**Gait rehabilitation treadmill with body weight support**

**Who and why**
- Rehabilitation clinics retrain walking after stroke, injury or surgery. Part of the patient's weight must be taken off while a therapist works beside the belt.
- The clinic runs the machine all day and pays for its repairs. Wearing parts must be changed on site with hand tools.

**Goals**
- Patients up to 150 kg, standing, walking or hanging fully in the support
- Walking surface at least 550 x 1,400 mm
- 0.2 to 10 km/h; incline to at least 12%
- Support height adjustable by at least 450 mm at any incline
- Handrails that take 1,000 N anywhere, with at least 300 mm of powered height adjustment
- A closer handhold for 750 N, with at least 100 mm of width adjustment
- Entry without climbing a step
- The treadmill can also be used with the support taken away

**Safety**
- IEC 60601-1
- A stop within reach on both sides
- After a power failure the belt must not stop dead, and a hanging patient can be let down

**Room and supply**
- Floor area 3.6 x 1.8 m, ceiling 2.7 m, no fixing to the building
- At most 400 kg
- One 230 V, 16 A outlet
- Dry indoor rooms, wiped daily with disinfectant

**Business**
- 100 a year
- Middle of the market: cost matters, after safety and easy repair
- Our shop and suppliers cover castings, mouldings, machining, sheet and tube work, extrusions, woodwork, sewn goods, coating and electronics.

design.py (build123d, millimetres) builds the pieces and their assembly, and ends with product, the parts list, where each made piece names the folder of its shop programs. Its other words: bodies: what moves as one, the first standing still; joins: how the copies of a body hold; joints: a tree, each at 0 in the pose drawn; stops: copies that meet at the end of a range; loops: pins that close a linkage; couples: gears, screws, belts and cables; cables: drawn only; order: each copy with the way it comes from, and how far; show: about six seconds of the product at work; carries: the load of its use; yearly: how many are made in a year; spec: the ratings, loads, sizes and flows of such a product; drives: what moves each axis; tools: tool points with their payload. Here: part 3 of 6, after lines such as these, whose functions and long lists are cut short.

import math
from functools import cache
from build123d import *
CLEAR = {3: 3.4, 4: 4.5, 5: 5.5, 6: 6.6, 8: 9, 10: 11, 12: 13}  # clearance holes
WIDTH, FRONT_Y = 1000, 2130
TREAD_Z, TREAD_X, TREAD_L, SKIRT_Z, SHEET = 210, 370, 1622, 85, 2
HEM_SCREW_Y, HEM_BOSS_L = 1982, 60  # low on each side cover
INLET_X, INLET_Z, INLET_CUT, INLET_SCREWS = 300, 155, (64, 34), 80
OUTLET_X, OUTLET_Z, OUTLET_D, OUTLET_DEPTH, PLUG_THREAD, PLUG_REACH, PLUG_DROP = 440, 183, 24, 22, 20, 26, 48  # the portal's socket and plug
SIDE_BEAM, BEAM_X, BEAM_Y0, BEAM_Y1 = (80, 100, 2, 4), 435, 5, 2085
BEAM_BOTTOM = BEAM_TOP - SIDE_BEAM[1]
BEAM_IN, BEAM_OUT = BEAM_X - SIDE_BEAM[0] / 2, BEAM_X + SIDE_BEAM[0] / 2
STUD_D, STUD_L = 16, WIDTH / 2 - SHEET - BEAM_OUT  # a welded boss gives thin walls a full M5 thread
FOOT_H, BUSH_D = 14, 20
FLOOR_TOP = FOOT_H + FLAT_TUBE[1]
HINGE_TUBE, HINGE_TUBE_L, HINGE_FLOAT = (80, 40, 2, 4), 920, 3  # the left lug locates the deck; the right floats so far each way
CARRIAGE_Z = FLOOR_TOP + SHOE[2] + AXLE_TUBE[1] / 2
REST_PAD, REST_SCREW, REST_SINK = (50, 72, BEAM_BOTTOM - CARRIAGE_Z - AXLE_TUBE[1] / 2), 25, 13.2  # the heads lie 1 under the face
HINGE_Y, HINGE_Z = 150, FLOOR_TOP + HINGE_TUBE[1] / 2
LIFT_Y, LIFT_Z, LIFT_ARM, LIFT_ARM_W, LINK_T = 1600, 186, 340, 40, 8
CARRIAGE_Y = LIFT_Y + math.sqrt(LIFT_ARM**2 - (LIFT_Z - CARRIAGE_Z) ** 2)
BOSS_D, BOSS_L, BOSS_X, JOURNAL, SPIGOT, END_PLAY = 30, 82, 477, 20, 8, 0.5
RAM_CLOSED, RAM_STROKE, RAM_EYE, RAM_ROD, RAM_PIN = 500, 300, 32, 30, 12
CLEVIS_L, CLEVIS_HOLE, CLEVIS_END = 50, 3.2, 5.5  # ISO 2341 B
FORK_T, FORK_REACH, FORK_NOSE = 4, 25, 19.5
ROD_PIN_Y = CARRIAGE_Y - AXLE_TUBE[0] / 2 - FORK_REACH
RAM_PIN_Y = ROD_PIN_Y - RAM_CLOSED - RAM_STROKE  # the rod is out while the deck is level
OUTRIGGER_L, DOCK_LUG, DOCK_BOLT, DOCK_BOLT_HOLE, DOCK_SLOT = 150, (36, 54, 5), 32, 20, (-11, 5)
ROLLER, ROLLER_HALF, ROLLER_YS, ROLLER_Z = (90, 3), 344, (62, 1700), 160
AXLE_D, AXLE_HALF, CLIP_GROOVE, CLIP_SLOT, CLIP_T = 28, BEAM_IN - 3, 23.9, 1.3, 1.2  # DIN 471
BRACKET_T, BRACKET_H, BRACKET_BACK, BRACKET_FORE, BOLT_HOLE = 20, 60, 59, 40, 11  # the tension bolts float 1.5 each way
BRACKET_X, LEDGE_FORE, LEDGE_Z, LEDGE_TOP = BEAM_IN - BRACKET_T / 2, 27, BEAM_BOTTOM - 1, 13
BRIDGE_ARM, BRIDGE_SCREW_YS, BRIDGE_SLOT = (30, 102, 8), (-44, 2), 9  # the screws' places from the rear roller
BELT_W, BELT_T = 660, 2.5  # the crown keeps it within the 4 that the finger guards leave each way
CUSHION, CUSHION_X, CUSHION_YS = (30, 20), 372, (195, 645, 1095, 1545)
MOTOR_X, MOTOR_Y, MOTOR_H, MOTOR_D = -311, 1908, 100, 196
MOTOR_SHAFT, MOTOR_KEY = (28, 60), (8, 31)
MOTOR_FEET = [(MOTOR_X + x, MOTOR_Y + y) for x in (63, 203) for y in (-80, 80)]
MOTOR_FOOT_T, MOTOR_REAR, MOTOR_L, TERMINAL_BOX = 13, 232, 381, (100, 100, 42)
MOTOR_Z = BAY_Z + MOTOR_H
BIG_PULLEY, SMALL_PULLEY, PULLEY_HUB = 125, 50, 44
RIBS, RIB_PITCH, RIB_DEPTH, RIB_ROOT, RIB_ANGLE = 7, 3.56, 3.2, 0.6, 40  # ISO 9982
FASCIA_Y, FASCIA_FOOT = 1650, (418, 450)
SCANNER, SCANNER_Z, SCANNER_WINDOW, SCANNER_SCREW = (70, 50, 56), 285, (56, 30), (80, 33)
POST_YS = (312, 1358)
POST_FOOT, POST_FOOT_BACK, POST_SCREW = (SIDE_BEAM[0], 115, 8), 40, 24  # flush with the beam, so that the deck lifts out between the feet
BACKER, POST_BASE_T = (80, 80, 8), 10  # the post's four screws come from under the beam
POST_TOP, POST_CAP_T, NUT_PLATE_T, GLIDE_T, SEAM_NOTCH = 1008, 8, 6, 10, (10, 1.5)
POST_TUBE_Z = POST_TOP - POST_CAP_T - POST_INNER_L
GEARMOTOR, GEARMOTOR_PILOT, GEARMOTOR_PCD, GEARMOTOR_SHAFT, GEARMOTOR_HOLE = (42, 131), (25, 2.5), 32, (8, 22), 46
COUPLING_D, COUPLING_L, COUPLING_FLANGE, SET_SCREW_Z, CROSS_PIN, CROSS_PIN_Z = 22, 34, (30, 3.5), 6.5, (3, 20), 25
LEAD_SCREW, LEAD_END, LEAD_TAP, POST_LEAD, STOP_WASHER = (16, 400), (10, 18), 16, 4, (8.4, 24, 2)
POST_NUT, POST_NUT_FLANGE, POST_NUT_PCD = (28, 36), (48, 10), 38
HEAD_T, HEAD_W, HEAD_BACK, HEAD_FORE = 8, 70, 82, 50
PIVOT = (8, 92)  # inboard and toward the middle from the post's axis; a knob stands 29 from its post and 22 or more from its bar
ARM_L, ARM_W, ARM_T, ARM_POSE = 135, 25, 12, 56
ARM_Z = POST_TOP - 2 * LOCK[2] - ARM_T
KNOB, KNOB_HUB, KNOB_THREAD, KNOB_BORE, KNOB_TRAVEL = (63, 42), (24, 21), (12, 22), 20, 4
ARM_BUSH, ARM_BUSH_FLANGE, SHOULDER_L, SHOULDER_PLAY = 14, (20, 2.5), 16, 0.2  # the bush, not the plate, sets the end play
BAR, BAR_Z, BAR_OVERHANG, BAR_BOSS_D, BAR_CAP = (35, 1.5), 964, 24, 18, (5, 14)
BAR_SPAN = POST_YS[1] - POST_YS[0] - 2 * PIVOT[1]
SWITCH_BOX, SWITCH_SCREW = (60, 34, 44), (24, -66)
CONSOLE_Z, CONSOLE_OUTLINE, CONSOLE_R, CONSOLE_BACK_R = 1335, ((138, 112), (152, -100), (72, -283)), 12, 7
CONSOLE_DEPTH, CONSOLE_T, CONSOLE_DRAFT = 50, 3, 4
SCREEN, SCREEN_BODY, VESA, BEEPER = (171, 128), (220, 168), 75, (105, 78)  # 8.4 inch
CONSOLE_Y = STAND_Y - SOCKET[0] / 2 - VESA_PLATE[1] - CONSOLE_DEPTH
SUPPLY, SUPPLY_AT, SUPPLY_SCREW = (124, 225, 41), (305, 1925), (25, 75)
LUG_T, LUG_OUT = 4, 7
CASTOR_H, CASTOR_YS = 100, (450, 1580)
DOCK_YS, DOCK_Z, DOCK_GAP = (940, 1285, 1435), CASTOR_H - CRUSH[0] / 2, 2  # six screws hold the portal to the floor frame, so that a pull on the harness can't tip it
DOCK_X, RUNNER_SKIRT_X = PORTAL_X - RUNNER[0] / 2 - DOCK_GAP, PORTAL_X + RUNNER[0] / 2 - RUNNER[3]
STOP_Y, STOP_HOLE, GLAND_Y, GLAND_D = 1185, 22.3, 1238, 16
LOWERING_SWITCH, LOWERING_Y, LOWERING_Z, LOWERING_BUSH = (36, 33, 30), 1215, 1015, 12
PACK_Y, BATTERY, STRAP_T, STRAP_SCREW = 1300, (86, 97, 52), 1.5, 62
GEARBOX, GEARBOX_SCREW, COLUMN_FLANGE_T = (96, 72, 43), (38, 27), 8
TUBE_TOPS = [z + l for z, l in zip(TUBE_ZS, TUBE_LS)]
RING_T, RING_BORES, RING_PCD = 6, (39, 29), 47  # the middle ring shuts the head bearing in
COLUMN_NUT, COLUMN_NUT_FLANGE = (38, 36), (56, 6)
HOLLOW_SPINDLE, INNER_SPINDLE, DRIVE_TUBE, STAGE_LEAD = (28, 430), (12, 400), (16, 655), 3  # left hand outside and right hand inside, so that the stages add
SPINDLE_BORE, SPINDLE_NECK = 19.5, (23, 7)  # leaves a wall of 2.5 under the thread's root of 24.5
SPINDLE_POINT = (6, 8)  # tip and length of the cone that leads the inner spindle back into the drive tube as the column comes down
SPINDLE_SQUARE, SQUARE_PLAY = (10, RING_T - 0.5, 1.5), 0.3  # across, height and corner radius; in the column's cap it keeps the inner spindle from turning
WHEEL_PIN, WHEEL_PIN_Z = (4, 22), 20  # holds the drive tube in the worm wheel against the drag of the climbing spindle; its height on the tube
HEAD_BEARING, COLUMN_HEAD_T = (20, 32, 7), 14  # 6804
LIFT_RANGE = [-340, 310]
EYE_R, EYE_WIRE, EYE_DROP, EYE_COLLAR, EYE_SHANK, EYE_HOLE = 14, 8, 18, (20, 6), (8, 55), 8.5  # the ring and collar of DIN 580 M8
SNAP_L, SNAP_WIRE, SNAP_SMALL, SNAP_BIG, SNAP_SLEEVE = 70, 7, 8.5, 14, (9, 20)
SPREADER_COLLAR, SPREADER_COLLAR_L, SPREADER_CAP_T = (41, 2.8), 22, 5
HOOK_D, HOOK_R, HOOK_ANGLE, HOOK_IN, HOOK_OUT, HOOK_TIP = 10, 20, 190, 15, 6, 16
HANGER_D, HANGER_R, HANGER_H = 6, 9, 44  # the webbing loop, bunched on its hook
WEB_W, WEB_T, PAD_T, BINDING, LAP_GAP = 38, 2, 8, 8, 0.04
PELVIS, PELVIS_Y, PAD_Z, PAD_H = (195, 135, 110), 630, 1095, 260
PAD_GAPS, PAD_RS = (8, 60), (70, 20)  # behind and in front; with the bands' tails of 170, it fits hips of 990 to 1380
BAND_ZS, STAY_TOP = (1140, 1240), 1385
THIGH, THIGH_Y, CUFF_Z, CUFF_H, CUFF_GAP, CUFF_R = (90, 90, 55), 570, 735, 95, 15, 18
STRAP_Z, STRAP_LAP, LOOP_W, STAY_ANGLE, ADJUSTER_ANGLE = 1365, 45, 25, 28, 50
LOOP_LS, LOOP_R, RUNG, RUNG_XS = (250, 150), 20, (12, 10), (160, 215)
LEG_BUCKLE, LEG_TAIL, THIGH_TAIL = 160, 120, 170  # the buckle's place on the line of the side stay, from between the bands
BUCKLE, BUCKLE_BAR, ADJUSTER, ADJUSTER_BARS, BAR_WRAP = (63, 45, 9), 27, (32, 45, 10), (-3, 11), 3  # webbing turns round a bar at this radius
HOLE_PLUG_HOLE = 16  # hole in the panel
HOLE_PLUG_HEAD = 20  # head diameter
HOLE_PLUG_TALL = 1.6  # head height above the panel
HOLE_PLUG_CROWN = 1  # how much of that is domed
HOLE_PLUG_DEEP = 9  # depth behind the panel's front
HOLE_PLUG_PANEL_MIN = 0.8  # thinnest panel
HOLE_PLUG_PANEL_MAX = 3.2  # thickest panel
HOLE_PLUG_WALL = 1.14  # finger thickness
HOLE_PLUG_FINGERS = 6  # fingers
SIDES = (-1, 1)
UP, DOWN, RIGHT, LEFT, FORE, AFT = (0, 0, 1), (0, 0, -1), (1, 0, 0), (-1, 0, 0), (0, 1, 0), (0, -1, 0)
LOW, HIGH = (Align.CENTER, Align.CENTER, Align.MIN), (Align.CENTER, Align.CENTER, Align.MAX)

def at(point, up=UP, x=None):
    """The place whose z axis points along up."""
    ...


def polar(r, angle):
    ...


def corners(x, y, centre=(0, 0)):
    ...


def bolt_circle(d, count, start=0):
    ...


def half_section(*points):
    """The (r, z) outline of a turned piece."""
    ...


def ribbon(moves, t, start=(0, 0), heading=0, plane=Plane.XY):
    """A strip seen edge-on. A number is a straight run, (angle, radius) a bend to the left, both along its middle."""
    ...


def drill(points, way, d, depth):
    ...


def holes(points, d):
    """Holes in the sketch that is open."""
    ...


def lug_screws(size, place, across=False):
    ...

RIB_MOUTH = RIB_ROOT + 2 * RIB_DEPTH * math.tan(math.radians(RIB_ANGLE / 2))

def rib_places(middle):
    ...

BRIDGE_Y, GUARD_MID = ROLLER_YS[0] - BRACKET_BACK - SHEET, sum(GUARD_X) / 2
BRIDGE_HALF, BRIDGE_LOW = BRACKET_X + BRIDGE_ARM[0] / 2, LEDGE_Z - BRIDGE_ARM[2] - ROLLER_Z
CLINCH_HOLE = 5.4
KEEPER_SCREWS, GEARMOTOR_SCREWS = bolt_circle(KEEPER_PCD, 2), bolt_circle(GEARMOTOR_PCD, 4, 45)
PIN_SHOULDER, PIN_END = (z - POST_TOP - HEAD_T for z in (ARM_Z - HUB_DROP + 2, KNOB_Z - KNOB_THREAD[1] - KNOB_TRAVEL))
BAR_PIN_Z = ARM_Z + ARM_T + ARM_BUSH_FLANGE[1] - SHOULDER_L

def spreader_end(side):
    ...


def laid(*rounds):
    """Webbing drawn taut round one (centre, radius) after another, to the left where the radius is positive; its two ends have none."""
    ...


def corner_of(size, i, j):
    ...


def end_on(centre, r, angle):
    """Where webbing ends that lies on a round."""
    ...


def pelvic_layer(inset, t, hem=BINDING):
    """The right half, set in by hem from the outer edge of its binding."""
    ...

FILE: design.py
def thigh_layer(inset, t, hem=BINDING):
    (w, d, r), gap = THIGH, CUFF_GAP + hem
    bend, end = (90, r - inset - t / 2), w - r - gap
    with BuildPart() as layer:
        extrude(ribbon([end, bend, 2 * (d - r), bend, 2 * (w - r), bend, 2 * (d - r), bend, end], t, (gap, inset + t / 2 - d)), amount=CUFF_H / 2 - hem, both=True)
        fillet([e for e in layer.edges().filter_by(Axis.Y) if abs(abs(e.center().X) - gap) < 0.1], CUFF_R - hem)
    return layer.part


def make_pelvic_shell():
    return pelvic_layer(0, WEB_T)


def make_pelvic_pad():
    return pelvic_layer(WEB_T, PAD_T)


def make_thigh_shell():
    return thigh_layer(0, WEB_T)


def make_thigh_pad():
    return thigh_layer(WEB_T, PAD_T)


def make_binding(layer):
    """Tape, sewn round the edge of a shell and its foam."""
    with BuildPart() as binding:
        add(layer(0, WEB_T + PAD_T, 0))
        add(layer(-1, WEB_T + PAD_T + 2), mode=Mode.SUBTRACT)
    return binding.part


# The stays lie on the shells and the bands on the stays. Each band has a sewn eye at one end, and at the other runs through a buckle or an adjuster.
BAND_R, BAR_LIFT = PELVIS[2] + 1.5 * WEB_T, WEB_T / 2 + BAR_WRAP
LAP_R, FRONT_BAR_Y = BAND_R + WEB_T + LAP_GAP, PELVIS[1] + WEB_T + BAR_LIFT
ADJUSTER_SEAT = Plane(corner_of(PELVIS, 1, -1) + Vector(polar(PELVIS[2] + WEB_T, ADJUSTER_ANGLE - 90)), polar(1, ADJUSTER_ANGLE), polar(1, ADJUSTER_ANGLE - 90))
REAR_BARS = [ADJUSTER_SEAT.from_local_coords((x, 0, BAR_LIFT)) for x in ADJUSTER_BARS]


def make_left_band():
    """From its eye on the buckle, round the left side and the back, and through the adjuster."""
    front, rear, right = (corner_of(PELVIS, i, j) for i, j in ((-1, 1), (-1, -1), (1, -1)))
    with BuildPart() as band:
        laid(end_on(front, LAP_R, 125), (front, -LAP_R), ((-BUCKLE_BAR, FRONT_BAR_Y), -BAR_WRAP), (front, BAND_R), (rear, BAND_R), (right, BAND_R),
             (REAR_BARS[0], -BAR_WRAP), (right, -LAP_R), ((PAD_GAPS[0], right.Y - LAP_R), 0))
    return band.part


def make_right_band():
    """From its eye on the adjuster, round the right side, and through the buckle."""
    rear, front = (corner_of(PELVIS, 1, j) for j in SIDES)
    with BuildPart() as band:
        laid(((rear.X + LAP_R, WEB_W / 2), 0), (rear, -LAP_R), (REAR_BARS[1], -BAR_WRAP), (rear, BAND_R), (front, BAND_R),
             ((BUCKLE_BAR, FRONT_BAR_Y), -BAR_WRAP), (front, -LAP_R), end_on(front, LAP_R, 35))
    return band.part


def make_back_stay():
    r, selvedge = PELVIS[2] + WEB_T / 2, 3
    half = math.degrees((WEB_W / 2 - selvedge) / r)
    start = Vector(polar(r, -half)) - Vector(polar(selvedge, 90 - half))
    with BuildPart() as stay:
        extrude(ribbon([selvedge, (2 * half, r), selvedge], WEB_T, start, 90 - half), amount=PAD_H)
    return stay.part


# Side stay and leg strap lie in one line, from between the bands to the middle of the cuff; x runs down it, and y outward.
STAY_FROM, STAY_TO = Vector(0, PELVIS_Y, sum(BAND_ZS) / 2), Vector(0, THIGH_Y, CUFF_Z + CUFF_H / 2)
STAY_WAY = (STAY_TO - STAY_FROM).normalized()


def closing(drop, angle, r):
    """The moves that bring a returning leg down on the first one, and the length that they take."""
    c, s = polar(1, angle)
    slope = (drop - WEB_T - LAP_GAP - 2 * r * (1 - c)) / s
    return [(angle, r), slope, (-angle, r)], 2 * r * s + slope * c


def make_side_stay():
    """Ends in a sewn eye on the leg buckle."""
    top, bar, (moves, taken) = (STAY_TOP - STAY_FROM.Z) / STAY_WAY.Z, LEG_BUCKLE - BUCKLE_BAR, closing(2 * BAR_WRAP, 30, 4)
    free = bar - (STAY_FROM.Z - BAND_ZS[0] + WEB_W / 2 + 5)
    with BuildPart() as stay:
        extrude(ribbon([bar - top, (180, BAR_WRAP), 3, *moves, free - taken - 3], WEB_T, (top, WEB_T / 2)), amount=WEB_W / 2, both=True)
    return stay.part


def make_leg_strap():
    """Rises from the cuff through the leg buckle."""
    foot = (STAY_TO - STAY_FROM).length + WEB_W / 2
    with BuildPart() as strap:
        moves = [foot - LEG_BUCKLE - BUCKLE_BAR, (-180, BAR_WRAP), 25, (35, 30), 10, (-28, 50), LEG_TAIL]
        extrude(ribbon(moves, WEB_T, (foot, WEB_T / 2), 180), amount=WEB_W / 2, both=True)
    return strap.part


def hanging_tail():
    """Webbing that comes along x, turns over on a slant, and hangs toward -y; its thickness lies along z."""
    inner, outer, wide = BAR_WRAP - WEB_T / 2, BAR_WRAP + WEB_T / 2, WEB_W * math.sqrt(2)
    rise = math.pi * (inner + 0.38 * WEB_T)  # along the fold, over its half turn
    with BuildPart() as tail:
        with BuildSketch(Plane.XZ):
            with Locations((BAR_WRAP, -rise / 2)):
                Rectangle(2 * WEB_T, wide)
        sweep(path=Helix(2 * rise, 1.8 * rise, BAR_WRAP, (0, 0, -rise / 2), mode=Mode.PRIVATE), is_frenet=True)
        with BuildSketch():
            Circle(outer)
            Circle(inner, mode=Mode.SUBTRACT)
            Rectangle(2 * outer, 2 * outer, align=(Align.MIN, Align.CENTER), mode=Mode.SUBTRACT)
        extrude(amount=wide, both=True, mode=Mode.INTERSECT)
        for y, z, way, length in ((outer, 0, -1, WEB_W), (-inner, rise, 1, THIGH_TAIL)):
            far, half = Vector(polar(length, 45 * way)) + Vector(0, z), Vector(polar(WEB_W / 2, 45 * way + 90))
            with BuildSketch(Plane.XZ.offset(-y)):
                Polygon((0, z - wide / 2), far - half, far + half, (0, z + wide / 2), align=None)
            extrude(amount=WEB_T)
    x, z = polar(WEB_W, -45)
    return Plane((x, BAR_WRAP, z), (-x, 0, -z), FORE).to_local_coords(tail.part).mirror(Plane.XZ)


def make_thigh_band():
    """From its eye on the buckle behind the thigh, round the cuff, and through the buckle."""
    r, bar_y = THIGH[2] + WEB_T / 2, -THIGH[1] - BAR_LIFT
    rounds = [corner_of(THIGH, i, j) for i, j in ((1, -1), (1, 1), (-1, 1), (-1, -1))]
    lap, end = r + WEB_T + LAP_GAP, Vector(-BUCKLE_BAR - 20, bar_y - 10)
    tail = hanging_tail()
    with BuildPart() as band:
        heading = laid(end_on(rounds[0], lap, -8), (rounds[0], -lap), ((BUCKLE_BAR, bar_y), -BAR_WRAP), *[(centre, r) for centre in rounds], ((-BUCKLE_BAR, bar_y), -BAR_WRAP), (end, 0))
        add(Plane(end, polar(1, heading), polar(1, heading - 90)).from_local_coords(tail))
    return band.part


# The straps run from the side stays to the hooks.
STRAP_X, STRAP_Y = PELVIS[0] + 1.5 * WEB_T, PELVIS_Y + (STRAP_Z - STAY_FROM.Z) * STAY_WAY.Y / STAY_WAY.Z
STRAP_WRAP = (HANGER_D + WEB_T) / 2 + 0.02
HOOK_CENTRE = (spreader_end(1) * Pos(HOOK_R, 0, SPREADER_CAP_T + HOOK_OUT)).position
STRAP_ROOT = Vector(STRAP_X, STRAP_Y, STRAP_Z)
PULL = (HOOK_CENTRE - STRAP_ROOT).normalized()
for _ in range(8):  # the loop finds the place on its hook where the pull is square to the rod
    HANGER_SEAT = HOOK_CENTRE - Vector(PULL.X, 0, PULL.Z).normalized() * HOOK_R + PULL * (HOOK_D / 2 + 0.02)
    HANGER_FOOT = HANGER_SEAT + PULL * (HANGER_D / 2 - HANGER_H)
    STRAP_WAY = Vector(0, HANGER_FOOT.Y - STRAP_Y, HANGER_FOOT.Z - STRAP_Z).normalized()
    STRAP_SPAN = (HANGER_FOOT - STRAP_ROOT).length
    STRAP_LEAN = math.degrees(math.asin((HANGER_FOOT.X - STRAP_X) / STRAP_SPAN) - math.asin(STRAP_WRAP / STRAP_SPAN))
    PULL = (HANGER_FOOT - STRAP_ROOT).normalized()
STRAP_RUN = math.sqrt(STRAP_SPAN**2 - STRAP_WRAP**2)


def make_suspension_strap():
    ease = 40 * math.tan(math.radians(STRAP_LEAN / 2))
    with BuildPart() as strap:
        moves = [STRAP_LAP - ease, (STRAP_LEAN, 40), STRAP_RUN - ease, (188, STRAP_WRAP), 41]
        extrude(ribbon(moves, WEB_T, (-STRAP_LAP, 0)), amount=WEB_W / 2, both=True)
    return strap.part


def make_idle_loop(length):
    """A longer setting of the strap, hanging idle; one seam goes through both its ends and the strap."""
    moves, taken = closing(2 * LOOP_R, 25, 30)
    with BuildPart() as loop:
        extrude(ribbon([length, (180, LOOP_R), length - taken - STRAP_LAP, *moves, STRAP_LAP], WEB_T, (0, WEB_T / 2)), amount=LOOP_W / 2, both=True)
    return loop.part


def make_loop_rung():
    """Sewn across a spare loop; the hook goes in beside it."""
    with BuildPart() as rung:
        moves = [RUNG[1], (90, BAR_WRAP), 2 * (LOOP_R - WEB_T - BAR_WRAP), (90, BAR_WRAP), RUNG[1]]
        extrude(ribbon(moves, WEB_T, (0, 1.5 * WEB_T)), amount=RUNG[0] / 2, both=True)
    return rung.part


def make_spare_loop():
    return make_idle_loop(LOOP_LS[0])


def make_short_loop():
    return make_idle_loop(LOOP_LS[1])


def make_strap_tail():
    with BuildPart() as tail:
        extrude(ribbon([30, (50, 30), 35, (-35, 40), 45, (-30, 30), 15, (50, 30), 25], WEB_T, (0, WEB_T / 2)), amount=LOOP_W / 2, both=True)
    return tail.part


# ---- Standard parts

HEADS = {  # diameter or width across flats, and height
    "ISO4762": {4: (7, 4), 5: (8.5, 5), 6: (10, 6), 8: (13, 8), 10: (16, 10)},
    "ISO7380": {4: (7.6, 2.2), 5: (9.5, 2.75), 6: (10.5, 3.3), 8: (14, 4.4), 10: (17.5, 5.5)},
    "ISO7045": {3: (5.6, 2.4)},
    "ISO4017": {8: (13, 5.3), 10: (16, 6.4)},
    "ISO10642": {3: (6.72, 1.86), 4: (8.96, 2.48), 5: (11.2, 3.1), 8: (17.92, 4.96)},
    "WOOD": {4: (8, 2)},
    "TAPPING": {3.5: (6.6, 2.9)},
}
NUTS = {8: (13, 6.8, 9.2), 10: (16, 8.4, 11.4)}  # ISO 7040
BIG_WASHERS = {6: (6.4, 18, 1.6), 10: (11, 34, 3)}  # ISO 7093 and DIN 440
THICK_WASHER = (6.4, 17, 3)  # DIN 7349
TOOTHED_WASHER, RING_TERMINAL, SPRING_WASHER = (5.3, 10, 0.6), (5.3, 12, 1), (5.1, 9.2, 1.2)


def hexagon(across, z, height, mode=Mode.ADD):
    with BuildSketch(Plane.XY.offset(z)) as sketch:
        RegularPolygon(across / 2, 6, major_radius=False)
    extrude(sketch.sketch, amount=height, mode=mode)


def rod(d, low, high, centre=(0, 0), mode=Mode.ADD):
    with Locations((*centre, low)):
        Cylinder(d / 2, high - low, align=LOW, mode=mode)


def make_screw(standard, d, length):
    with BuildPart() as screw:
        rod(d, -length, 0)
        across, high = HEADS.get(standard, {d: (d, 0)})[d]
        if standard == "ISO4017":
            hexagon(across, 0, high)
            return screw.part
        if standard in ("ISO10642", "WOOD"):
            Cone(d / 2, across / 2, high, align=HIGH)
            high = 0
        elif standard == "ISO4762":
            rod(across, 0, high)
        elif high:
            with BuildSketch(Plane.XZ):
                with BuildLine():
                    Polyline((0.22 * across, high), (0, high), (0, 0), (across / 2, 0), (across / 2, 0.15 * high))
                    RadiusArc((across / 2, 0.15 * high), (0.22 * across, high), -0.55 * across)
                make_face()
            revolve()
        hexagon((0.75 if standard == "ISO4762" else 0.5) * d, high, -0.4 * d, Mode.SUBTRACT)
    return screw.part


def make_lock_nut(d):
    across, high, collar = NUTS[d]
    with BuildPart() as nut:
        hexagon(across, 0, high)
        rod(0.93 * across, high, collar)
        rod(d, 0, collar, mode=Mode.SUBTRACT)
    return nut.part


def make_ring(bore, outside, width):
    with BuildPart() as ring:
        rod(outside, 0, width)
        rod(bore, 0, width, mode=Mode.SUBTRACT)
    return ring.part


def make_toothed_washer():
    bore, outside, t = TOOTHED_WASHER
    with BuildPart() as washer:  # DIN 6798 A
        add(make_ring(bore, outside, t))
        with PolarLocations(outside / 2, 12):
            Box(2.2, 0.5, t, align=LOW, mode=Mode.SUBTRACT)
    return washer.part


def make_spring_washer():
    bore, outside, t = SPRING_WASHER
    with BuildPart() as washer:  # DIN 127 B
        add(make_ring(bore, outside, t))
        Box(outside, 0.4, t, align=(Align.MIN, Align.CENTER, Align.MIN), mode=Mode.SUBTRACT)
    return washer.part


def make_inner_ring(bearing):
    return make_ring(bearing[0], bearing[0] + 0.32 * (bearing[1] - bearing[0]), bearing[2])


def make_outer_ring(bearing):
    return make_ring(bearing[0] + 0.32 * (bearing[1] - bearing[0]) + 0.1, *bearing[1:])


def make_circlip(groove, back):
    with BuildPart() as clip:  # DIN 471
        with BuildSketch():
            with Locations((0, 0.2 * back)):
                Circle(groove / 2 + 0.8 * back)
            with Locations((0, -groove / 2 - 1)):
                RectangleRounded(12, 6, 1)
            Circle(groove / 2, mode=Mode.SUBTRACT)
            Rectangle(4, groove, align=(Align.CENTER, Align.MAX), mode=Mode.SUBTRACT)
            holes([(s * 4, -groove / 2 - 1.8) for s in SIDES], 2)
        extrude(amount=CLIP_T)
    return clip.part


def make_clevis_pin():
    with BuildPart() as pin:  # ISO 2341 B
        rod(RAM_PIN, -CLEVIS_L, 0)
        chamfer(pin.edges().group_by(Axis.Z)[0], 1.2)
        rod(20, 0, 4)
        drill([(0, -RAM_PIN / 2, CLEVIS_END - CLEVIS_L)], FORE, CLEVIS_HOLE, RAM_PIN)
    return pin.part


def make_split_pin():
    """ISO 1234, opened; it lies along y through the clevis pin."""
    wire, eye, neck = 1.35, 2.1, 2
    flare = math.degrees(math.acos((wire / 2 + 0.03 + neck) / (eye + neck)))
    with BuildPart() as pin:
        for side, tail in zip(SIDES, (5, 8)):
            moves = [RAM_PIN, (60 * side, 2.8), tail]
            extrude(ribbon(moves, wire, (side * (wire / 2 + 0.03), RAM_PIN / 2), -90), amount=0.7, both=True)
        extrude(ribbon([(-flare, neck), (180 + 2 * flare, eye), (-flare, neck)], wire, (wire / 2 + 0.03, RAM_PIN / 2), 90), amount=0.7, both=True)
    return pin.part


def make_spring_pin(d, length):
    with BuildPart() as pin:  # ISO 8752
        Cylinder(d / 2, length)
        chamfer(pin.edges().filter_by(GeomType.CIRCLE), 0.3)
        Cylinder(0.3 * d, length, mode=Mode.SUBTRACT)
        Box(0.4, d, length, align=(Align.CENTER, Align.MAX, Align.CENTER), mode=Mode.SUBTRACT)
    return pin.part


def make_clinch_nut():
    with BuildPart() as nut:
        rod(7.9, 0, 2)
        rod(CLINCH_HOLE, -0.9, 0)
        rod(4, -0.9, 2, mode=Mode.SUBTRACT)
    return nut.part


def make_standoff(d, across, length):
    with BuildPart() as standoff:
        hexagon(across, 0, length)
        rod(d, -2 * d, 0)
        rod(d, length - 2 * d, length, mode=Mode.SUBTRACT)
    return standoff.part


def make_shoulder_screw():
    with BuildPart() as screw:  # ISO 7379
        rod(8, -13, 0)
        rod(10, 0, SHOULDER_L)
        rod(16, SHOULDER_L, SHOULDER_L + 7)
        hexagon(5, SHOULDER_L + 7, -4, Mode.SUBTRACT)
    return screw.part

def make_star_knob():
    (d, high), (hub, neck) = KNOB, KNOB_HUB
    with BuildPart() as knob:  # DIN 6336 D
        with BuildSketch(Plane.XY.offset(neck)) as star:
            Circle(d / 2)
            holes(bolt_circle(1.12 * d, 7), 0.3 * d)
            fillet(star.vertices(), 4)
        extrude(amount=high - neck)
        with Locations((0, 0, high + 1 - 0.9 * d)):
            Sphere(0.9 * d, mode=Mode.INTERSECT)
        rod(hub, 0, neck)
        rod(KNOB_THREAD[0], 0, high, mode=Mode.SUBTRACT)
        rod(KNOB_BORE, KNOB_THREAD[1], high, mode=Mode.SUBTRACT)
    return knob.part


def make_tube_plug(tube):
    wall = tube[1] if len(tube) == 2 else tube[2]
    fins = [(wall - 0.04, -z, -1.2, Mode.ADD) for z in (2, 6, 10)]
    with BuildPart() as plug:
        for inset, z, height, mode in ((0, 0, 5, Mode.ADD), (wall + 1.5, 0, -13, Mode.ADD), *fins, (wall + 3.5, 0, -13, Mode.SUBTRACT)):
            with BuildSketch(Plane.XY.offset(z)):
                if len(tube) == 2:
                    Circle(tube[0] / 2 - inset)
                else:
                    RectangleRounded(tube[0] - 2 * inset, tube[1] - 2 * inset, max(tube[3] - inset, 0.5))
            extrude(amount=height, mode=mode)
        fillet(plug.edges().group_by(Axis.Z)[-1], 2)
    return plug.part


def make_grommet(hole, bore, groove):
    """The wall's outer face is z = 0."""
    with BuildPart() as grommet:
        r, tip = hole / 2, -groove - 2
        revolve(half_section((bore / 2, tip), (r - 0.5, tip), (r + 0.7, -groove), (r, -groove), (r, 0), (r + 2, 0), (r + 2, 1.5), (bore / 2, 1.5)))
    return grommet.part


def make_hole_plug_plug():
    ball = (HOLE_PLUG_HEAD ** 2 / 4 + HOLE_PLUG_CROWN ** 2) / (2 * HOLE_PLUG_CROWN)
    shank, barb = HOLE_PLUG_HOLE / 2 - 0.05, HOLE_PLUG_HOLE / 2 + 0.2 + HOLE_PLUG_HOLE * 0.01
    with BuildPart() as plug:
        with Locations((0, 0, HOLE_PLUG_TALL / 2)):
            Cylinder(HOLE_PLUG_HEAD / 2, HOLE_PLUG_TALL)
        with Locations((0, 0, HOLE_PLUG_TALL - ball)):
            Sphere(ball, mode=Mode.INTERSECT)  # the head's crown
        with Locations((0, 0, -HOLE_PLUG_DEEP / 2)):
            Cylinder(shank - 0.5, HOLE_PLUG_DEEP)
        with Locations((0, 0, -HOLE_PLUG_PANEL_MIN / 4)):
            Cylinder(shank, HOLE_PLUG_PANEL_MIN / 2)
        with Locations((0, 0, -(HOLE_PLUG_PANEL_MIN / 2 + HOLE_PLUG_PANEL_MAX + 0.6) / 2)):
            Cone(barb, shank, HOLE_PLUG_PANEL_MAX + 0.6 - HOLE_PLUG_PANEL_MIN / 2)  # long ramp: wedges behind thin and thick panels
        with Locations((0, 0, -(HOLE_PLUG_PANEL_MAX + 0.6 + HOLE_PLUG_DEEP) / 2)):
            Cone(shank - 0.5, barb, HOLE_PLUG_DEEP - HOLE_PLUG_PANEL_MAX - 0.6)
        with Locations((0, 0, -HOLE_PLUG_DEEP / 2)):
            Cylinder(shank - HOLE_PLUG_WALL, HOLE_PLUG_DEEP, mode=Mode.SUBTRACT)
        with Locations((0, 0, -HOLE_PLUG_DEEP / 2 - 0.4)):
            with PolarLocations(HOLE_PLUG_HOLE / 2, HOLE_PLUG_FINGERS):
                Box(HOLE_PLUG_HOLE * 0.5, 0.8 + HOLE_PLUG_HOLE * 0.06, HOLE_PLUG_DEEP - 0.8, mode=Mode.SUBTRACT)  # slots between the fingers
    return plug.part


def make_levelling_foot():
    with BuildPart() as foot:
        revolve(half_section((0, -FOOT_H), (15, -FOOT_H), (15, 4 - FOOT_H), (9, 7 - FOOT_H), (0, 7 - FOOT_H)))
        hexagon(17, 0, -7)
        rod(10, 0, 25)
    return foot.part


CASTOR_AXLE = (30, 0, 37.5 - CASTOR_H)


def make_castor_fork():
    with BuildPart() as fork:
        rod(10, 0, 25)
        rod(44, -8, 0)
        with BuildSketch(Plane.XZ):
            Polygon((-15, -5), (15, -5), (40, -58), (38, -71), (22, -71), align=None)
        extrude(amount=17, both=True)
        with Locations((0, 0, -8)):
            Box(100, 29, CASTOR_H, align=HIGH, mode=Mode.SUBTRACT)
        extrude(ribbon([25, (-35, 15), 25, (35, 10), 18], 3, (5, -17), plane=Plane.XZ), amount=14.5, both=True)  # the brake's pedal
        with Locations(at(CASTOR_AXLE, FORE)):
            Cylinder(4, 40)
    return fork.part


def make_castor_wheel():
    with BuildPart() as wheel:
        with Locations(at(CASTOR_AXLE, FORE)):
            Cylinder(37.5, 25)
            fillet(wheel.edges().filter_by(GeomType.CIRCLE), 5)
            Cylinder(9, 28.6)
            Cylinder(4.1, 29, mode=Mode.SUBTRACT)
    return wheel.part


def make_cushion():
    with BuildPart() as cushion:
        rod(CUSHION[0], 0, CUSHION[1])
        rod(8, -20, 0)
        rod(8, CUSHION[1] - 7, CUSHION[1], mode=Mode.SUBTRACT)
    return cushion.part


def make_gland():
    with BuildPart() as gland:
        rod(GLAND_D, -8, 5.5)
        hexagon(19, 0, 3.5)
        rod(21.2, 5.5, 25)
        fillet(gland.edges().group_by(Axis.Z)[-1], 3)
        rod(10, -8, 25, mode=Mode.SUBTRACT)
    return gland.part


def make_panel_nut(d, across, height):
    with BuildPart() as nut:
        hexagon(across, 0, height)
        rod(d, 0, height, mode=Mode.SUBTRACT)
    return nut.part


def make_eye_screw():
    with BuildPart() as eye:
        with Locations(at((0, 0, -EYE_DROP), RIGHT)):
            Torus(EYE_R, EYE_WIRE / 2)
        rod(EYE_COLLAR[0], -EYE_COLLAR[1], 0)
        rod(EYE_SHANK[0], 0, EYE_SHANK[1])
    return eye.part


def wire_along(path, d):
    with BuildPart() as wire:
        with BuildSketch(Plane(path @ 0, z_dir=path % 0)):
            Circle(d / 2)
        sweep(path=path)
    return wire.part


# The snap hook's load bears at the origin; its gate is on the right.
SNAP_CENTRES = (SNAP_SMALL - SNAP_WIRE / 2, SNAP_L - 1.5 * SNAP_WIRE - SNAP_BIG)
SNAP_LEAN = -math.degrees(math.asin((SNAP_BIG - SNAP_SMALL) / (SNAP_CENTRES[1] - SNAP_CENTRES[0])))
GATE_ENDS = [(x, centre + z) for centre, r in zip(SNAP_CENTRES, (SNAP_SMALL, SNAP_BIG)) for x, z in [polar(r, SNAP_LEAN)]]


def make_snap_hook():
    (x0, z0), (x1, z1) = GATE_ENDS
    with BuildLine(Plane.XZ) as path:
        ThreePointArc((x0, z0), (0, SNAP_CENTRES[0] - SNAP_SMALL), (-x0, z0))
        Line((-x0, z0), (-x1, z1))
        ThreePointArc((-x1, z1), (0, SNAP_CENTRES[1] + SNAP_BIG), (x1, z1))
    return wire_along(Wire(path.line.edges()), SNAP_WIRE)


def make_snap_gate():
    ends = [Vector(x, 0, z) for x, z in GATE_ENDS]
    across, length = SNAP_SLEEVE
    with BuildPart() as gate:
        add(wire_along(Edge.make_line(*ends), SNAP_WIRE))
        with BuildSketch(Plane((ends[0] + ends[1]) / 2, z_dir=ends[1] - ends[0])):  # the sleeve that screws it shut
            RegularPolygon(across / 2, 6, major_radius=False)
        extrude(amount=length / 2, both=True)
    return gate.part


def make_hanging_loop():
    apex, foot = HANGER_D / 2 - HANGER_R, HANGER_D / 2 - HANGER_H + HANGER_R
    with BuildSketch(Plane.XZ) as outline:
        Polygon((0, apex), (-WEB_W / 2 - 1, foot), (WEB_W / 2 + 1, foot), align=None)
        offset(amount=HANGER_R)
    return wire_along(outline.sketch.wire(), HANGER_D)


def webbing_frame(size, bars):
    """Two cheeks, and the bars between them; the webbing comes along x, on z = 0."""
    length, width, high = size
    with BuildPart() as frame:
        with BuildSketch(Plane.XZ), Locations((0, high / 2)):
            RectangleRounded(length, high, 3)
        extrude(amount=width / 2, both=True)
        Box(length, WEB_W + 1, high, align=LOW, mode=Mode.SUBTRACT)
        with Locations(*[at((x, 0, z), FORE) for x, z in bars]):
            Cylinder(BAR_WRAP - WEB_T / 2 - 0.02, width - 2)
    return frame.part


def make_buckle():
    _, width, high = BUCKLE
    with BuildPart() as buckle:
        add(webbing_frame(BUCKLE, [(s * BUCKLE_BAR, BAR_LIFT) for s in SIDES]))
        Box(2 * (BUCKLE_BAR - 2 * BAR_WRAP), width, high, align=LOW)
        drill([(-3, s * 0.62 * width, 0) for s in SIDES], UP, 22, high)
        with Locations((10, 0, high)):
            Box(0.8, width, 2, mode=Mode.SUBTRACT)
    return buckle.part


def make_adjuster():
    """The band's pull draws its tail under the nose bar."""
    return webbing_frame(ADJUSTER, [*[(x, BAR_LIFT) for x in ADJUSTER_BARS], (3.5 - ADJUSTER[0] / 2, ADJUSTER[2] - 2.4)])


# ---- Bought drives


def make_walking_belt():
    span, r = ROLLER_YS[1] - ROLLER_YS[0], ROLLER[0] / 2
    with BuildPart() as belt:
        with BuildSketch(Plane.YZ):
            SlotCenterToCenter(span, 2 * (r + BELT_T))
            SlotCenterToCenter(span, 2 * r, mode=Mode.SUBTRACT)
        extrude(amount=BELT_W / 2, both=True)
    return belt.part


DRIVE_SPAN = math.hypot(MOTOR_Y - ROLLER_YS[1], MOTOR_Z - ROLLER_Z)
DRIVE_SLOPE = math.degrees(math.atan2(MOTOR_Z - ROLLER_Z, MOTOR_Y - ROLLER_YS[1]))


def make_ribbed_belt():
    """The roller's axis is z, and the motor lies along x."""
    big, small, half, deep, back = BIG_PULLEY / 2, SMALL_PULLEY / 2, RIBS * RIB_PITCH / 2, 2.4, 2.1
    leave = math.degrees(math.acos((big - small) / DRIVE_SPAN))
    (x0, y0), (x1, y1) = polar(big, leave), polar(small, leave)
    tip = RIB_MOUTH / 2 - deep * math.tan(math.radians(RIB_ANGLE / 2))
    ribs = [p for z in rib_places(0)
            for p in ((-big, z - RIB_MOUTH / 2), (deep - big, z - tip), (deep - big, z + tip), (-big, z + RIB_MOUTH / 2))]
    with BuildPart() as belt:
        with BuildLine() as path:
            ThreePointArc((x0, -y0), (-big, 0), (x0, y0))
            Line((x0, y0), (DRIVE_SPAN + x1, y1))
            ThreePointArc((DRIVE_SPAN + x1, y1), (DRIVE_SPAN + small, 0), (DRIVE_SPAN + x1, -y1))
            Line((DRIVE_SPAN + x1, -y1), (x0, -y0))
        profile = half_section((-big - back, -half), (-big, -half), *ribs, (-big, half), (-big - back, half))
        sweep(profile.rotate(Axis.Z, 180 - leave), path.wire())
    return belt.part


# The belt motor: its shaft's shoulder is the origin, the shaft points along z and the feet along -y.


def make_motor_frame():
    r = MOTOR_D / 2
    feet = [(y - MOTOR_Y, -MOTOR_H, MOTOR_X - x) for x, y in MOTOR_FEET]
    with BuildPart() as frame:
        with BuildSketch(Plane.XY.offset(-30)):
            Circle(r - 14)
            with PolarLocations(r - 9, 21, -30, 252):
                Rectangle(18, 3)
        extrude(amount=30 - MOTOR_REAR)
        revolve(half_section((0, -4), (36, -4), (r - 12, -22), (r - 12, -30), (0, -30)))
        for s in SIDES:
            with Locations((s * 72, -MOTOR_H, -133)):
                Box(52, MOTOR_FOOT_T, 176, align=(Align.CENTER, Align.MIN, Align.CENTER))
            with Locations((s * 54, -MOTOR_H, -133)):
                Box(12, 45, 176, align=(Align.CENTER, Align.MIN, Align.CENTER))
        with Locations((0, r + TERMINAL_BOX[2], -100)):
            Box(TERMINAL_BOX[0], TERMINAL_BOX[2] + 30, TERMINAL_BOX[1], align=(Align.CENTER, Align.MAX, Align.CENTER))
        drill(feet, FORE, 12, MOTOR_FOOT_T)
        rod(34.2, -MOTOR_REAR, 0, mode=Mode.SUBTRACT)
        rod(99, 45 - MOTOR_REAR, -45, mode=Mode.SUBTRACT)
    return frame.part


BRAKE, ENCODER = (127, 55), (58, 40)


def make_motor_rotor():
    d, length = MOTOR_SHAFT
    with BuildPart() as rotor:
        rod(d, 0, length - 0.5)
        rod(34, -MOTOR_REAR - BRAKE[1], 0)
        rod(98, 45.2 - MOTOR_REAR, -45.2)
        rod(12, -MOTOR_REAR - BRAKE[1] - 30, -MOTOR_REAR)
        rod(10, length - 23, length, mode=Mode.SUBTRACT)
        with BuildSketch(Plane.YZ.offset(d / 2 - 4)):
            with Locations((0, length / 2)):
                SlotOverall(50, MOTOR_KEY[0], rotation=90)
        extrude(amount=4, mode=Mode.SUBTRACT)
    return rotor.part


def make_motor_brake():
    with BuildPart() as brake:
        rod(BRAKE[0], -MOTOR_REAR - BRAKE[1], -MOTOR_REAR)
        rod(34.2, -MOTOR_REAR - BRAKE[1], -MOTOR_REAR, mode=Mode.SUBTRACT)
    return brake.part


def make_motor_encoder():
    front = -MOTOR_REAR - BRAKE[1]
    with BuildPart() as encoder:
        rod(ENCODER[0], front - ENCODER[1], front)
        rod(36, front - 1, front, mode=Mode.SUBTRACT)
        rod(12.2, front - 31, front, mode=Mode.SUBTRACT)
    return encoder.part


def make_motor_fan():
    r, back = MOTOR_D / 2 - 1, -MOTOR_L
    with BuildPart() as cowl:
        revolve(half_section((0, back), (r - 15, back), (r, back + 15), (r, -MOTOR_REAR), (r - 16, -MOTOR_REAR), (r - 16, -MOTOR_REAR - 1.5), (r - 1.5, -MOTOR_REAR - 1.5),
                             (r - 1.5, back + 16), (r - 16, back + 1.5), (30, back + 1.5), (30, back + 45), (0, back + 45)))
        with Locations((0, 0, back + 28)), PolarLocations(55, 7):
            Box(56, 1.5, 26, rotation=(35, 0, 0))
        drill([(*p, back) for d, n in ((85, 10), (132, 16)) for p in bolt_circle(d, n)], UP, 18, 2)
    return cowl.part


def make_motor_key():
    with BuildPart() as key:  # DIN 6885 A
        with BuildSketch(Plane.YZ):
            SlotOverall(50, MOTOR_KEY[0], rotation=90)
        extrude(amount=7)
    return key.part


# The incline actuator: the rear pin is the origin, and the rod points along z.


def make_actuator_case():
    low, high, top = RAM_EYE / 2 + 4, RAM_EYE / 2 + 59, RAM_CLOSED - 25
    with BuildPart() as case:
        with BuildSketch(Plane.XY.offset(low)):
            with Locations((-30, 0)):
                SlotCenterToCenter(60, 66)
        extrude(amount=high - low)
        fillet(case.edges().filter_by(Plane.XY), 2.5)
        rod(56, high, high + 115, (-60, 0))
        rod(50, high, top)
        rod(53, top - 14, top)
        rod(10, low - 11, low, (-54, 0))
        Box(RAM_EYE, RAM_EYE, low, align=LOW)
        Cylinder(RAM_EYE / 2, RAM_EYE, rotation=(90, 0, 0))
        Cylinder(RAM_PIN / 2 + 0.1, RAM_EYE, rotation=(90, 0, 0), mode=Mode.SUBTRACT)
        rod(RAM_ROD + 0.3, high, top, mode=Mode.SUBTRACT)
    return case.part


def make_actuator_rod():
    with BuildPart() as ram:
        rod(RAM_ROD, RAM_EYE / 2 + 59, RAM_CLOSED + RAM_ROD / 2)
        drill([(0, -RAM_ROD / 2, RAM_CLOSED)], FORE, RAM_PIN + 0.2, RAM_ROD)
    return ram.part


def make_post_motor():
    d, length = GEARMOTOR
    with BuildPart() as motor:
        rod(d, -50, 0)
        rod(d - 0.4, 14 - length, -50)
        rod(d - 4, -length, 14 - length)
        rod(GEARMOTOR_PILOT[0], 0, GEARMOTOR_PILOT[1])
        with Locations((0, 0, -length)):
            Box(15, 5, 4, align=HIGH)  # the six-way plug
        drill([(*p, 0) for p in GEARMOTOR_SCREWS], DOWN, 4, 8)
        rod(GEARMOTOR_SHAFT[0] + 0.2, -8, 8, mode=Mode.SUBTRACT)
    return motor.part


def make_post_motor_shaft():
    d, length = GEARMOTOR_SHAFT
    with BuildPart() as shaft:
        rod(d, -8, length)
        with Locations((0, d - 1, length)):
            Box(d, d, 16, align=HIGH, mode=Mode.SUBTRACT)
    return shaft.part


def make_post_screw():
    with BuildPart() as screw:
        rod(LEAD_SCREW[0], 0, LEAD_SCREW[1])
        rod(LEAD_END[0] - 0.02, -LEAD_END[1], 0)
        rod(8, LEAD_SCREW[1] - LEAD_TAP, LEAD_SCREW[1], mode=Mode.SUBTRACT)
        drill([(0, LEAD_END[0] / 2, CROSS_PIN_Z - COUPLING_L)], AFT, CROSS_PIN[0], LEAD_END[0])
    return screw.part


def flange_nut(body, flange, bore, screws, hole):
    with BuildPart() as nut:
        rod(body[0], 0, body[1])
        rod(flange[0], 0, flange[1])
        rod(bore + 0.1, 0, body[1], mode=Mode.SUBTRACT)
        drill([(*p, 0) for p in screws], UP, hole, flange[1])
    return nut.part


def make_post_nut():
    return flange_nut(POST_NUT, POST_NUT_FLANGE, LEAD_SCREW[0], bolt_circle(POST_NUT_PCD, 4, 45), CLEAR[5])


def make_column_nut():
    return flange_nut(COLUMN_NUT, COLUMN_NUT_FLANGE, HOLLOW_SPINDLE[0], bolt_circle(RING_PCD, 3), CLEAR[4])


WORM_MOTOR, WORM_OFFSET, WHEEL_Z = (42, 110), 22, 17


def make_worm_gearbox():
    w, d, h = GEARBOX
    with BuildPart() as box:
        with BuildSketch():
            RectangleRounded(w, d, 8)
            holes(corners(*GEARBOX_SCREW), CLEAR[8])
        extrude(amount=h)
        with Locations(at((WORM_OFFSET, d / 2, h / 2), FORE)):
            Cylinder(WORM_MOTOR[0] / 2, WORM_MOTOR[1], align=LOW)
        rod(44.4, WHEEL_Z - 5.2, WHEEL_Z + 15.2, mode=Mode.SUBTRACT)
        rod(24.2, WHEEL_Z, h, mode=Mode.SUBTRACT)
    return box.part


def make_worm_wheel():
    with BuildPart() as wheel:
        rod(44, WHEEL_Z - 5, WHEEL_Z + 15)
        rod(24, WHEEL_Z, GEARBOX[2] - 0.5)
        hexagon(DRIVE_TUBE[0], WHEEL_Z, GEARBOX[2], Mode.SUBTRACT)
        drill([(0, GEARBOX[1] / 2, WHEEL_Z + WHEEL_PIN_Z)], AFT, WHEEL_PIN[0], GEARBOX[1])
    return wheel.part


def make_drive_tube():
    with BuildPart() as tube:
        hexagon(DRIVE_TUBE[0], 0, DRIVE_TUBE[1])
        rod(INNER_SPINDLE[0] + 2, 0, DRIVE_TUBE[1], mode=Mode.SUBTRACT)
        drill([(0, DRIVE_TUBE[0] / 2, WHEEL_PIN_Z)], AFT, WHEEL_PIN[0], DRIVE_TUBE[0])
    return tube.part


SPINDLE_STUD, SPINDLE_NUT_L = 22, 30
SPINDLE_Z, NUT_TOP = TUBE_TOPS[1] + RING_T, TUBE_TOPS[0] + RING_T + GLIDE_T + COLUMN_NUT_FLANGE[1]
SPINDLE_TOP = SPINDLE_Z + HEAD_BEARING[2] + 4 - TUBE_TOPS[2]  # the hollow spindle's end, from the top tube's
HOLLOW_STOP = NUT_TOP - COLUMN_NUT[1] - LIFT_RANGE[1] / 2 - SPINDLE_Z
INNER_STOPS = (SPINDLE_TOP - LIFT_RANGE[0] / 2, SPINDLE_TOP - SPINDLE_NUT_L - LIFT_RANGE[1] / 2)


def make_hollow_spindle():
    """The bearing's shoulder is z = 0."""
    (d, length), (seat, _, wide) = HOLLOW_SPINDLE, HEAD_BEARING
    with BuildPart() as spindle:
        rod(d, -length, -SPINDLE_NECK[1])
        rod(SPINDLE_NECK[0], -SPINDLE_NECK[1], 0)  # bears on the inner ring alone
        rod(d + 8, -length, HOLLOW_STOP)  # the stop collar
        rod(seat, 0, wide)
        rod(seat - 1, wide, wide + CLIP_SLOT)
        rod(seat, wide + CLIP_SLOT, wide + 4)
        rod(INNER_SPINDLE[0] + 0.1, -length, wide + 4, mode=Mode.SUBTRACT)
        rod(SPINDLE_BORE, 30 - length, wide + 4 - SPINDLE_NUT_L, mode=Mode.SUBTRACT)
        hexagon(DRIVE_TUBE[0] + 0.2, -length, 30, Mode.SUBTRACT)
    return spindle.part


def make_inner_spindle():
    (d, length), (tip, cone), (square, high, corner) = INNER_SPINDLE, SPINDLE_POINT, SPINDLE_SQUARE
    collar = d / 2 + 0.8
    with BuildPart() as spindle:
        with BuildSketch():
            RectangleRounded(square, square, corner)
        extrude(amount=high)
        chamfer(spindle.edges().group_by(Axis.Z)[-1], 0.5)
        rod(d, INNER_STOPS[1], 0)
        rod(8, high, SPINDLE_STUD)
        rod(18, INNER_STOPS[0], 0)  # the stop collars
        revolve(half_section((0, -length), (tip / 2, -length), (collar, cone - length), (collar, INNER_STOPS[1]), (0, INNER_STOPS[1])))
    return spindle.part


# ---- Bought electrics


def make_lugged_unit(size, screws=None):
    """A housed unit on a foot with screw lugs at the ends of its length"""
    w, length, h = size
    with BuildPart() as unit:
        with BuildSketch():
            RectangleRounded(w, length + 4 * LUG_OUT, 3)
            holes(screws or lug_screws(size, (0, 0)), CLEAR[4])
        extrude(amount=LUG_T)
        Box(w, length, h - 10, align=LOW)
        Box(w, length - 24, h, align=LOW)  # the terminals lie on the two steps
    return unit.part


def make_power_supply():
    w, length, h = SUPPLY
    with BuildPart() as supply:
        Box(w, length, h, align=LOW)
        with Locations((0, length / 2, h)):
            Box(w - 20, 34, 20, align=HIGH, mode=Mode.SUBTRACT)  # the terminals' step
        rod(60, h - 3, h, (0, -60), Mode.SUBTRACT)
        drill([(*p, 0) for p in corners(*SUPPLY_SCREW)], UP, 4, 6)
    return supply.part


def make_mains_inlet():
    with BuildPart() as inlet:  # IEC 60320 C20
        with BuildSketch():
            RectangleRounded(INLET_SCREWS + 12, INLET_CUT[1] + 8, 4)
            holes([(s * INLET_SCREWS / 2, 0) for s in SIDES], CLEAR[4])
        extrude(amount=LUG_T)
        Box(INLET_CUT[0] - 2, INLET_CUT[1] - 2, 36, align=HIGH)
        with Locations((-14, 0, LUG_T)):
            Box(29, 21, 18, align=HIGH, mode=Mode.SUBTRACT)
        with Locations((18, 0, LUG_T)):
            Box(18, 24, 5, rotation=(12, 0, 0))
    return inlet.part


def make_portal_socket():
    """The panel's outer face is z = 0"""
    with BuildPart() as socket:
        rod(OUTLET_D + 6, 0, 10)
        rod(OUTLET_D, -OUTLET_DEPTH, 0)
        rod(PLUG_THREAD, 0, 10, mode=Mode.SUBTRACT)
    return socket.part


def make_portal_plug():
    """An angled plug with a screwed locking ring; its lead leaves toward -y"""
    with BuildPart() as plug:
        rod(PLUG_THREAD, 2, 10)
        rod(OUTLET_D + 6, 10, PLUG_REACH + 14)
        fillet(plug.edges().group_by(Axis.Z)[-1], 4)
        with Locations(at((0, 0, PLUG_REACH), AFT)):
            Cylinder(9, PLUG_DROP, align=LOW)
    return plug.part


def make_lowering_switch():
    """The wall's inner face is z = 0"""
    with BuildPart() as switch:
        Box(*LOWERING_SWITCH, align=HIGH)
        rod(LOWERING_BUSH, 0, 12)
        with Locations((0, 0, 12)):
            Cone(2, 3, 17, align=LOW)
    return switch.part


SCANNER_BAR = (14, 6)


def make_scanner():
    w, deep, h = SCANNER
    x, y = SCANNER_SCREW
    with BuildPart() as scanner:
        with BuildSketch(), Locations((0, y)):  # its mounting bar
            RectangleRounded(2 * x + SCANNER_BAR[0], SCANNER_BAR[0], 3)
        extrude(amount=SCANNER_BAR[1])
        Box(w, h, deep, align=LOW)
        drill([(s * x, y, 0) for s in SIDES], UP, 5, SCANNER_BAR[1])
    return scanner.part


def make_touch_panel():
    back = CONSOLE_DEPTH - CONSOLE_T
    with BuildPart() as panel:
        with BuildSketch():
            RectangleRounded(*SCREEN_BODY, 3)
        extrude(amount=back)
        drill([(*p, back) for p in corners(VESA / 2, VESA / 2)], DOWN, 4, 9)
    return panel.part


def make_rail_switch():
    """Hangs under z = 0."""
    with BuildPart() as switch:
        Box(*SWITCH_BOX, align=HIGH)
        fillet(switch.edges().filter_by(Axis.Z), 3)
        with Locations((SWITCH_BOX[0] / 2, 0, -SWITCH_BOX[2] / 2)):
            Box(6, 14, 24, rotation=(0, 10, 0))
        drill([(s * SWITCH_SCREW[0], 0, 0) for s in SIDES], DOWN, 4, 10)
    return switch.part


def make_battery():
    with BuildPart() as battery:
        Box(*BATTERY, align=LOW)
        fillet(battery.edges().group_by(Axis.Z)[-1], 2)
    return battery.part


def make_stop_body():
    with BuildPart() as body:
        rod(29.5, 0, 11)
        rod(22, -47, 0)
        rod(18.3, 5, 11, mode=Mode.SUBTRACT)
    return body.part


def make_stop_head():
    with BuildPart() as head:
        rod(30, 20, 39)
        fillet(head.edges().group_by(Axis.Z)[-1], 9)
        rod(18, 10, 20)
    return head.part


def make_stop_nut():
    return make_ring(22, 29, 6)

# ---- Where the copies stand; left comes before right, and rear before front


def moved(places, *offsets):
    return [place * offset for place in places for offset in offsets]


def spots(points, z=0):
    return [Pos(x, y, z) for x, y in points]


def turn(side, axis=UP):
    """Half a turn for the left one or the front post."""
    return Rot(*[180 * a * (side < 0) for a in axis])


FLIP = Rot(180, 0, 0)
HINGES = [at((s * (BEAM_OUT - END_PLAY - play), HINGE_Y, HINGE_Z), (s, 0, 0)) for s, play in zip(SIDES, (0, HINGE_FLOAT))]
PIVOTS = [*HINGES, *[at((s * BOSS_X, y, z), (s, 0, 0)) for y, z in ((CARRIAGE_Y, CARRIAGE_Z), (LIFT_Y, LIFT_Z)) for s in SIDES]]
DOCKS = [at((s * DOCK_X, y, DOCK_Z), (s, 0, 0), (0, s, 0)) for s in SIDES for y in DOCK_YS]
DOCK_BOLTS = [Pos(s * (DOCK_X - DOCK_BOLT), y, FLOOR_TOP) for s in SIDES for y in DOCK_YS]
REST_PADS = [Pos(s * BEAM_X, CARRIAGE_Y, BEAM_BOTTOM - REST_PAD[2]) for s in SIDES]
FORKS = ((RAM_PIN_Y, -1, RAM_EYE / 2 + 0.2), (ROD_PIN_Y, 1, RAM_ROD / 2 + 0.2))
CLEVIS_PINS = [Pos(0, y, CARRIAGE_Z + gap + FORK_T) for y, _, gap in FORKS]
RAM = at((0, RAM_PIN_Y, CARRIAGE_Z), FORE, RIGHT)
ARM_SLOPE = math.degrees(math.atan2(LIFT_Z - CARRIAGE_Z, LIFT_Y - CARRIAGE_Y))
ROLLER_ENDS = [at((s * ROLLER_HALF, y, ROLLER_Z), (s, 0, 0)) for y in ROLLER_YS for s in SIDES]
REAR_BRACKETS, DRIVE_BRACKETS = ([Pos(s * BRACKET_X, y, ROLLER_Z) for s in SIDES] for y in ROLLER_YS)
BOLT_SEATS = [*moved(REAR_BRACKETS, at((0, -BRACKET_BACK, 0), AFT)), *moved(DRIVE_BRACKETS, at((0, BRACKET_BACK, 0), FORE))]
BRIDGE_SEATS = moved(REAR_BRACKETS, *[at((0, y, BRIDGE_LOW), DOWN) for y in BRIDGE_SCREW_YS])
HEMS = [at((s * (WIDTH / 2 - SHEET), HEM_SCREW_Y, BEAM_BOTTOM - STUD_D / 2), (s, 0, 0)) for s in SIDES]
BRIDGE = Pos(0, BRIDGE_Y, ROLLER_Z)
MOTOR = at((MOTOR_X, MOTOR_Y, MOTOR_Z), LEFT, AFT)
POSTS = [Pos(s * BEAM_X, y, 0) * turn(k) for s in SIDES for y, k in zip(POST_YS, (1, -1))]
HEADS_UP = [Pos(s * BEAM_X, y, POST_TOP + HEAD_T / 2) * turn(s, FORE) * turn(k, RIGHT) for s in SIDES for y, k in zip(POST_YS, (1, -1))]
ARM_PIVOTS = [(s * (BEAM_X - PIVOT[0]), y + k * PIVOT[1]) for s in SIDES for y, k in zip(POST_YS, (1, -1))]
ARMS = [Pos(x, y, ARM_Z) * Rot(0, 0, ARM_POSE + 180 * (x > 0)) for x, y in ARM_PIVOTS]
BAR_PINS = moved(ARMS, Pos(ARM_L, 0, BAR_PIN_Z - ARM_Z))
BARS = [Pos(pin.position.X, pin.position.Y + BAR_SPAN / 2, BAR_Z) for pin in BAR_PINS[::2]]
BAR_ENDS = moved(BARS, *[at((0, s * (BAR_SPAN / 2 + BAR_OVERHANG), 0), (0, s, 0)) for s in SIDES])
PIN_ENDS = moved(spots(ARM_PIVOTS, POST_TOP + HEAD_T + PIN_END), FLIP)
BACKER_Z, POST_BOLTS = BEAM_BOTTOM - BACKER[2], moved(POSTS, *spots(corners(POST_SCREW, POST_SCREW)))
NUT_Z = POST_TUBE_Z - NUT_PLATE_T - GLIDE_T - POST_NUT_FLANGE[1]
SWITCH = Pos(BEAM_X, POST_YS[1] - SWITCH_SCREW[1], POST_TOP)
CONSOLE = at((0, CONSOLE_Y, CONSOLE_Z), FORE, LEFT)
INLET = at((INLET_X, FRONT_Y, INLET_Z), FORE, LEFT)
OUTLET = at((OUTLET_X, FRONT_Y, OUTLET_Z), FORE, LEFT)
SCANNER_PLACE = at((0, FASCIA_Y + SHEET, SCANNER_Z), FORE, LEFT)
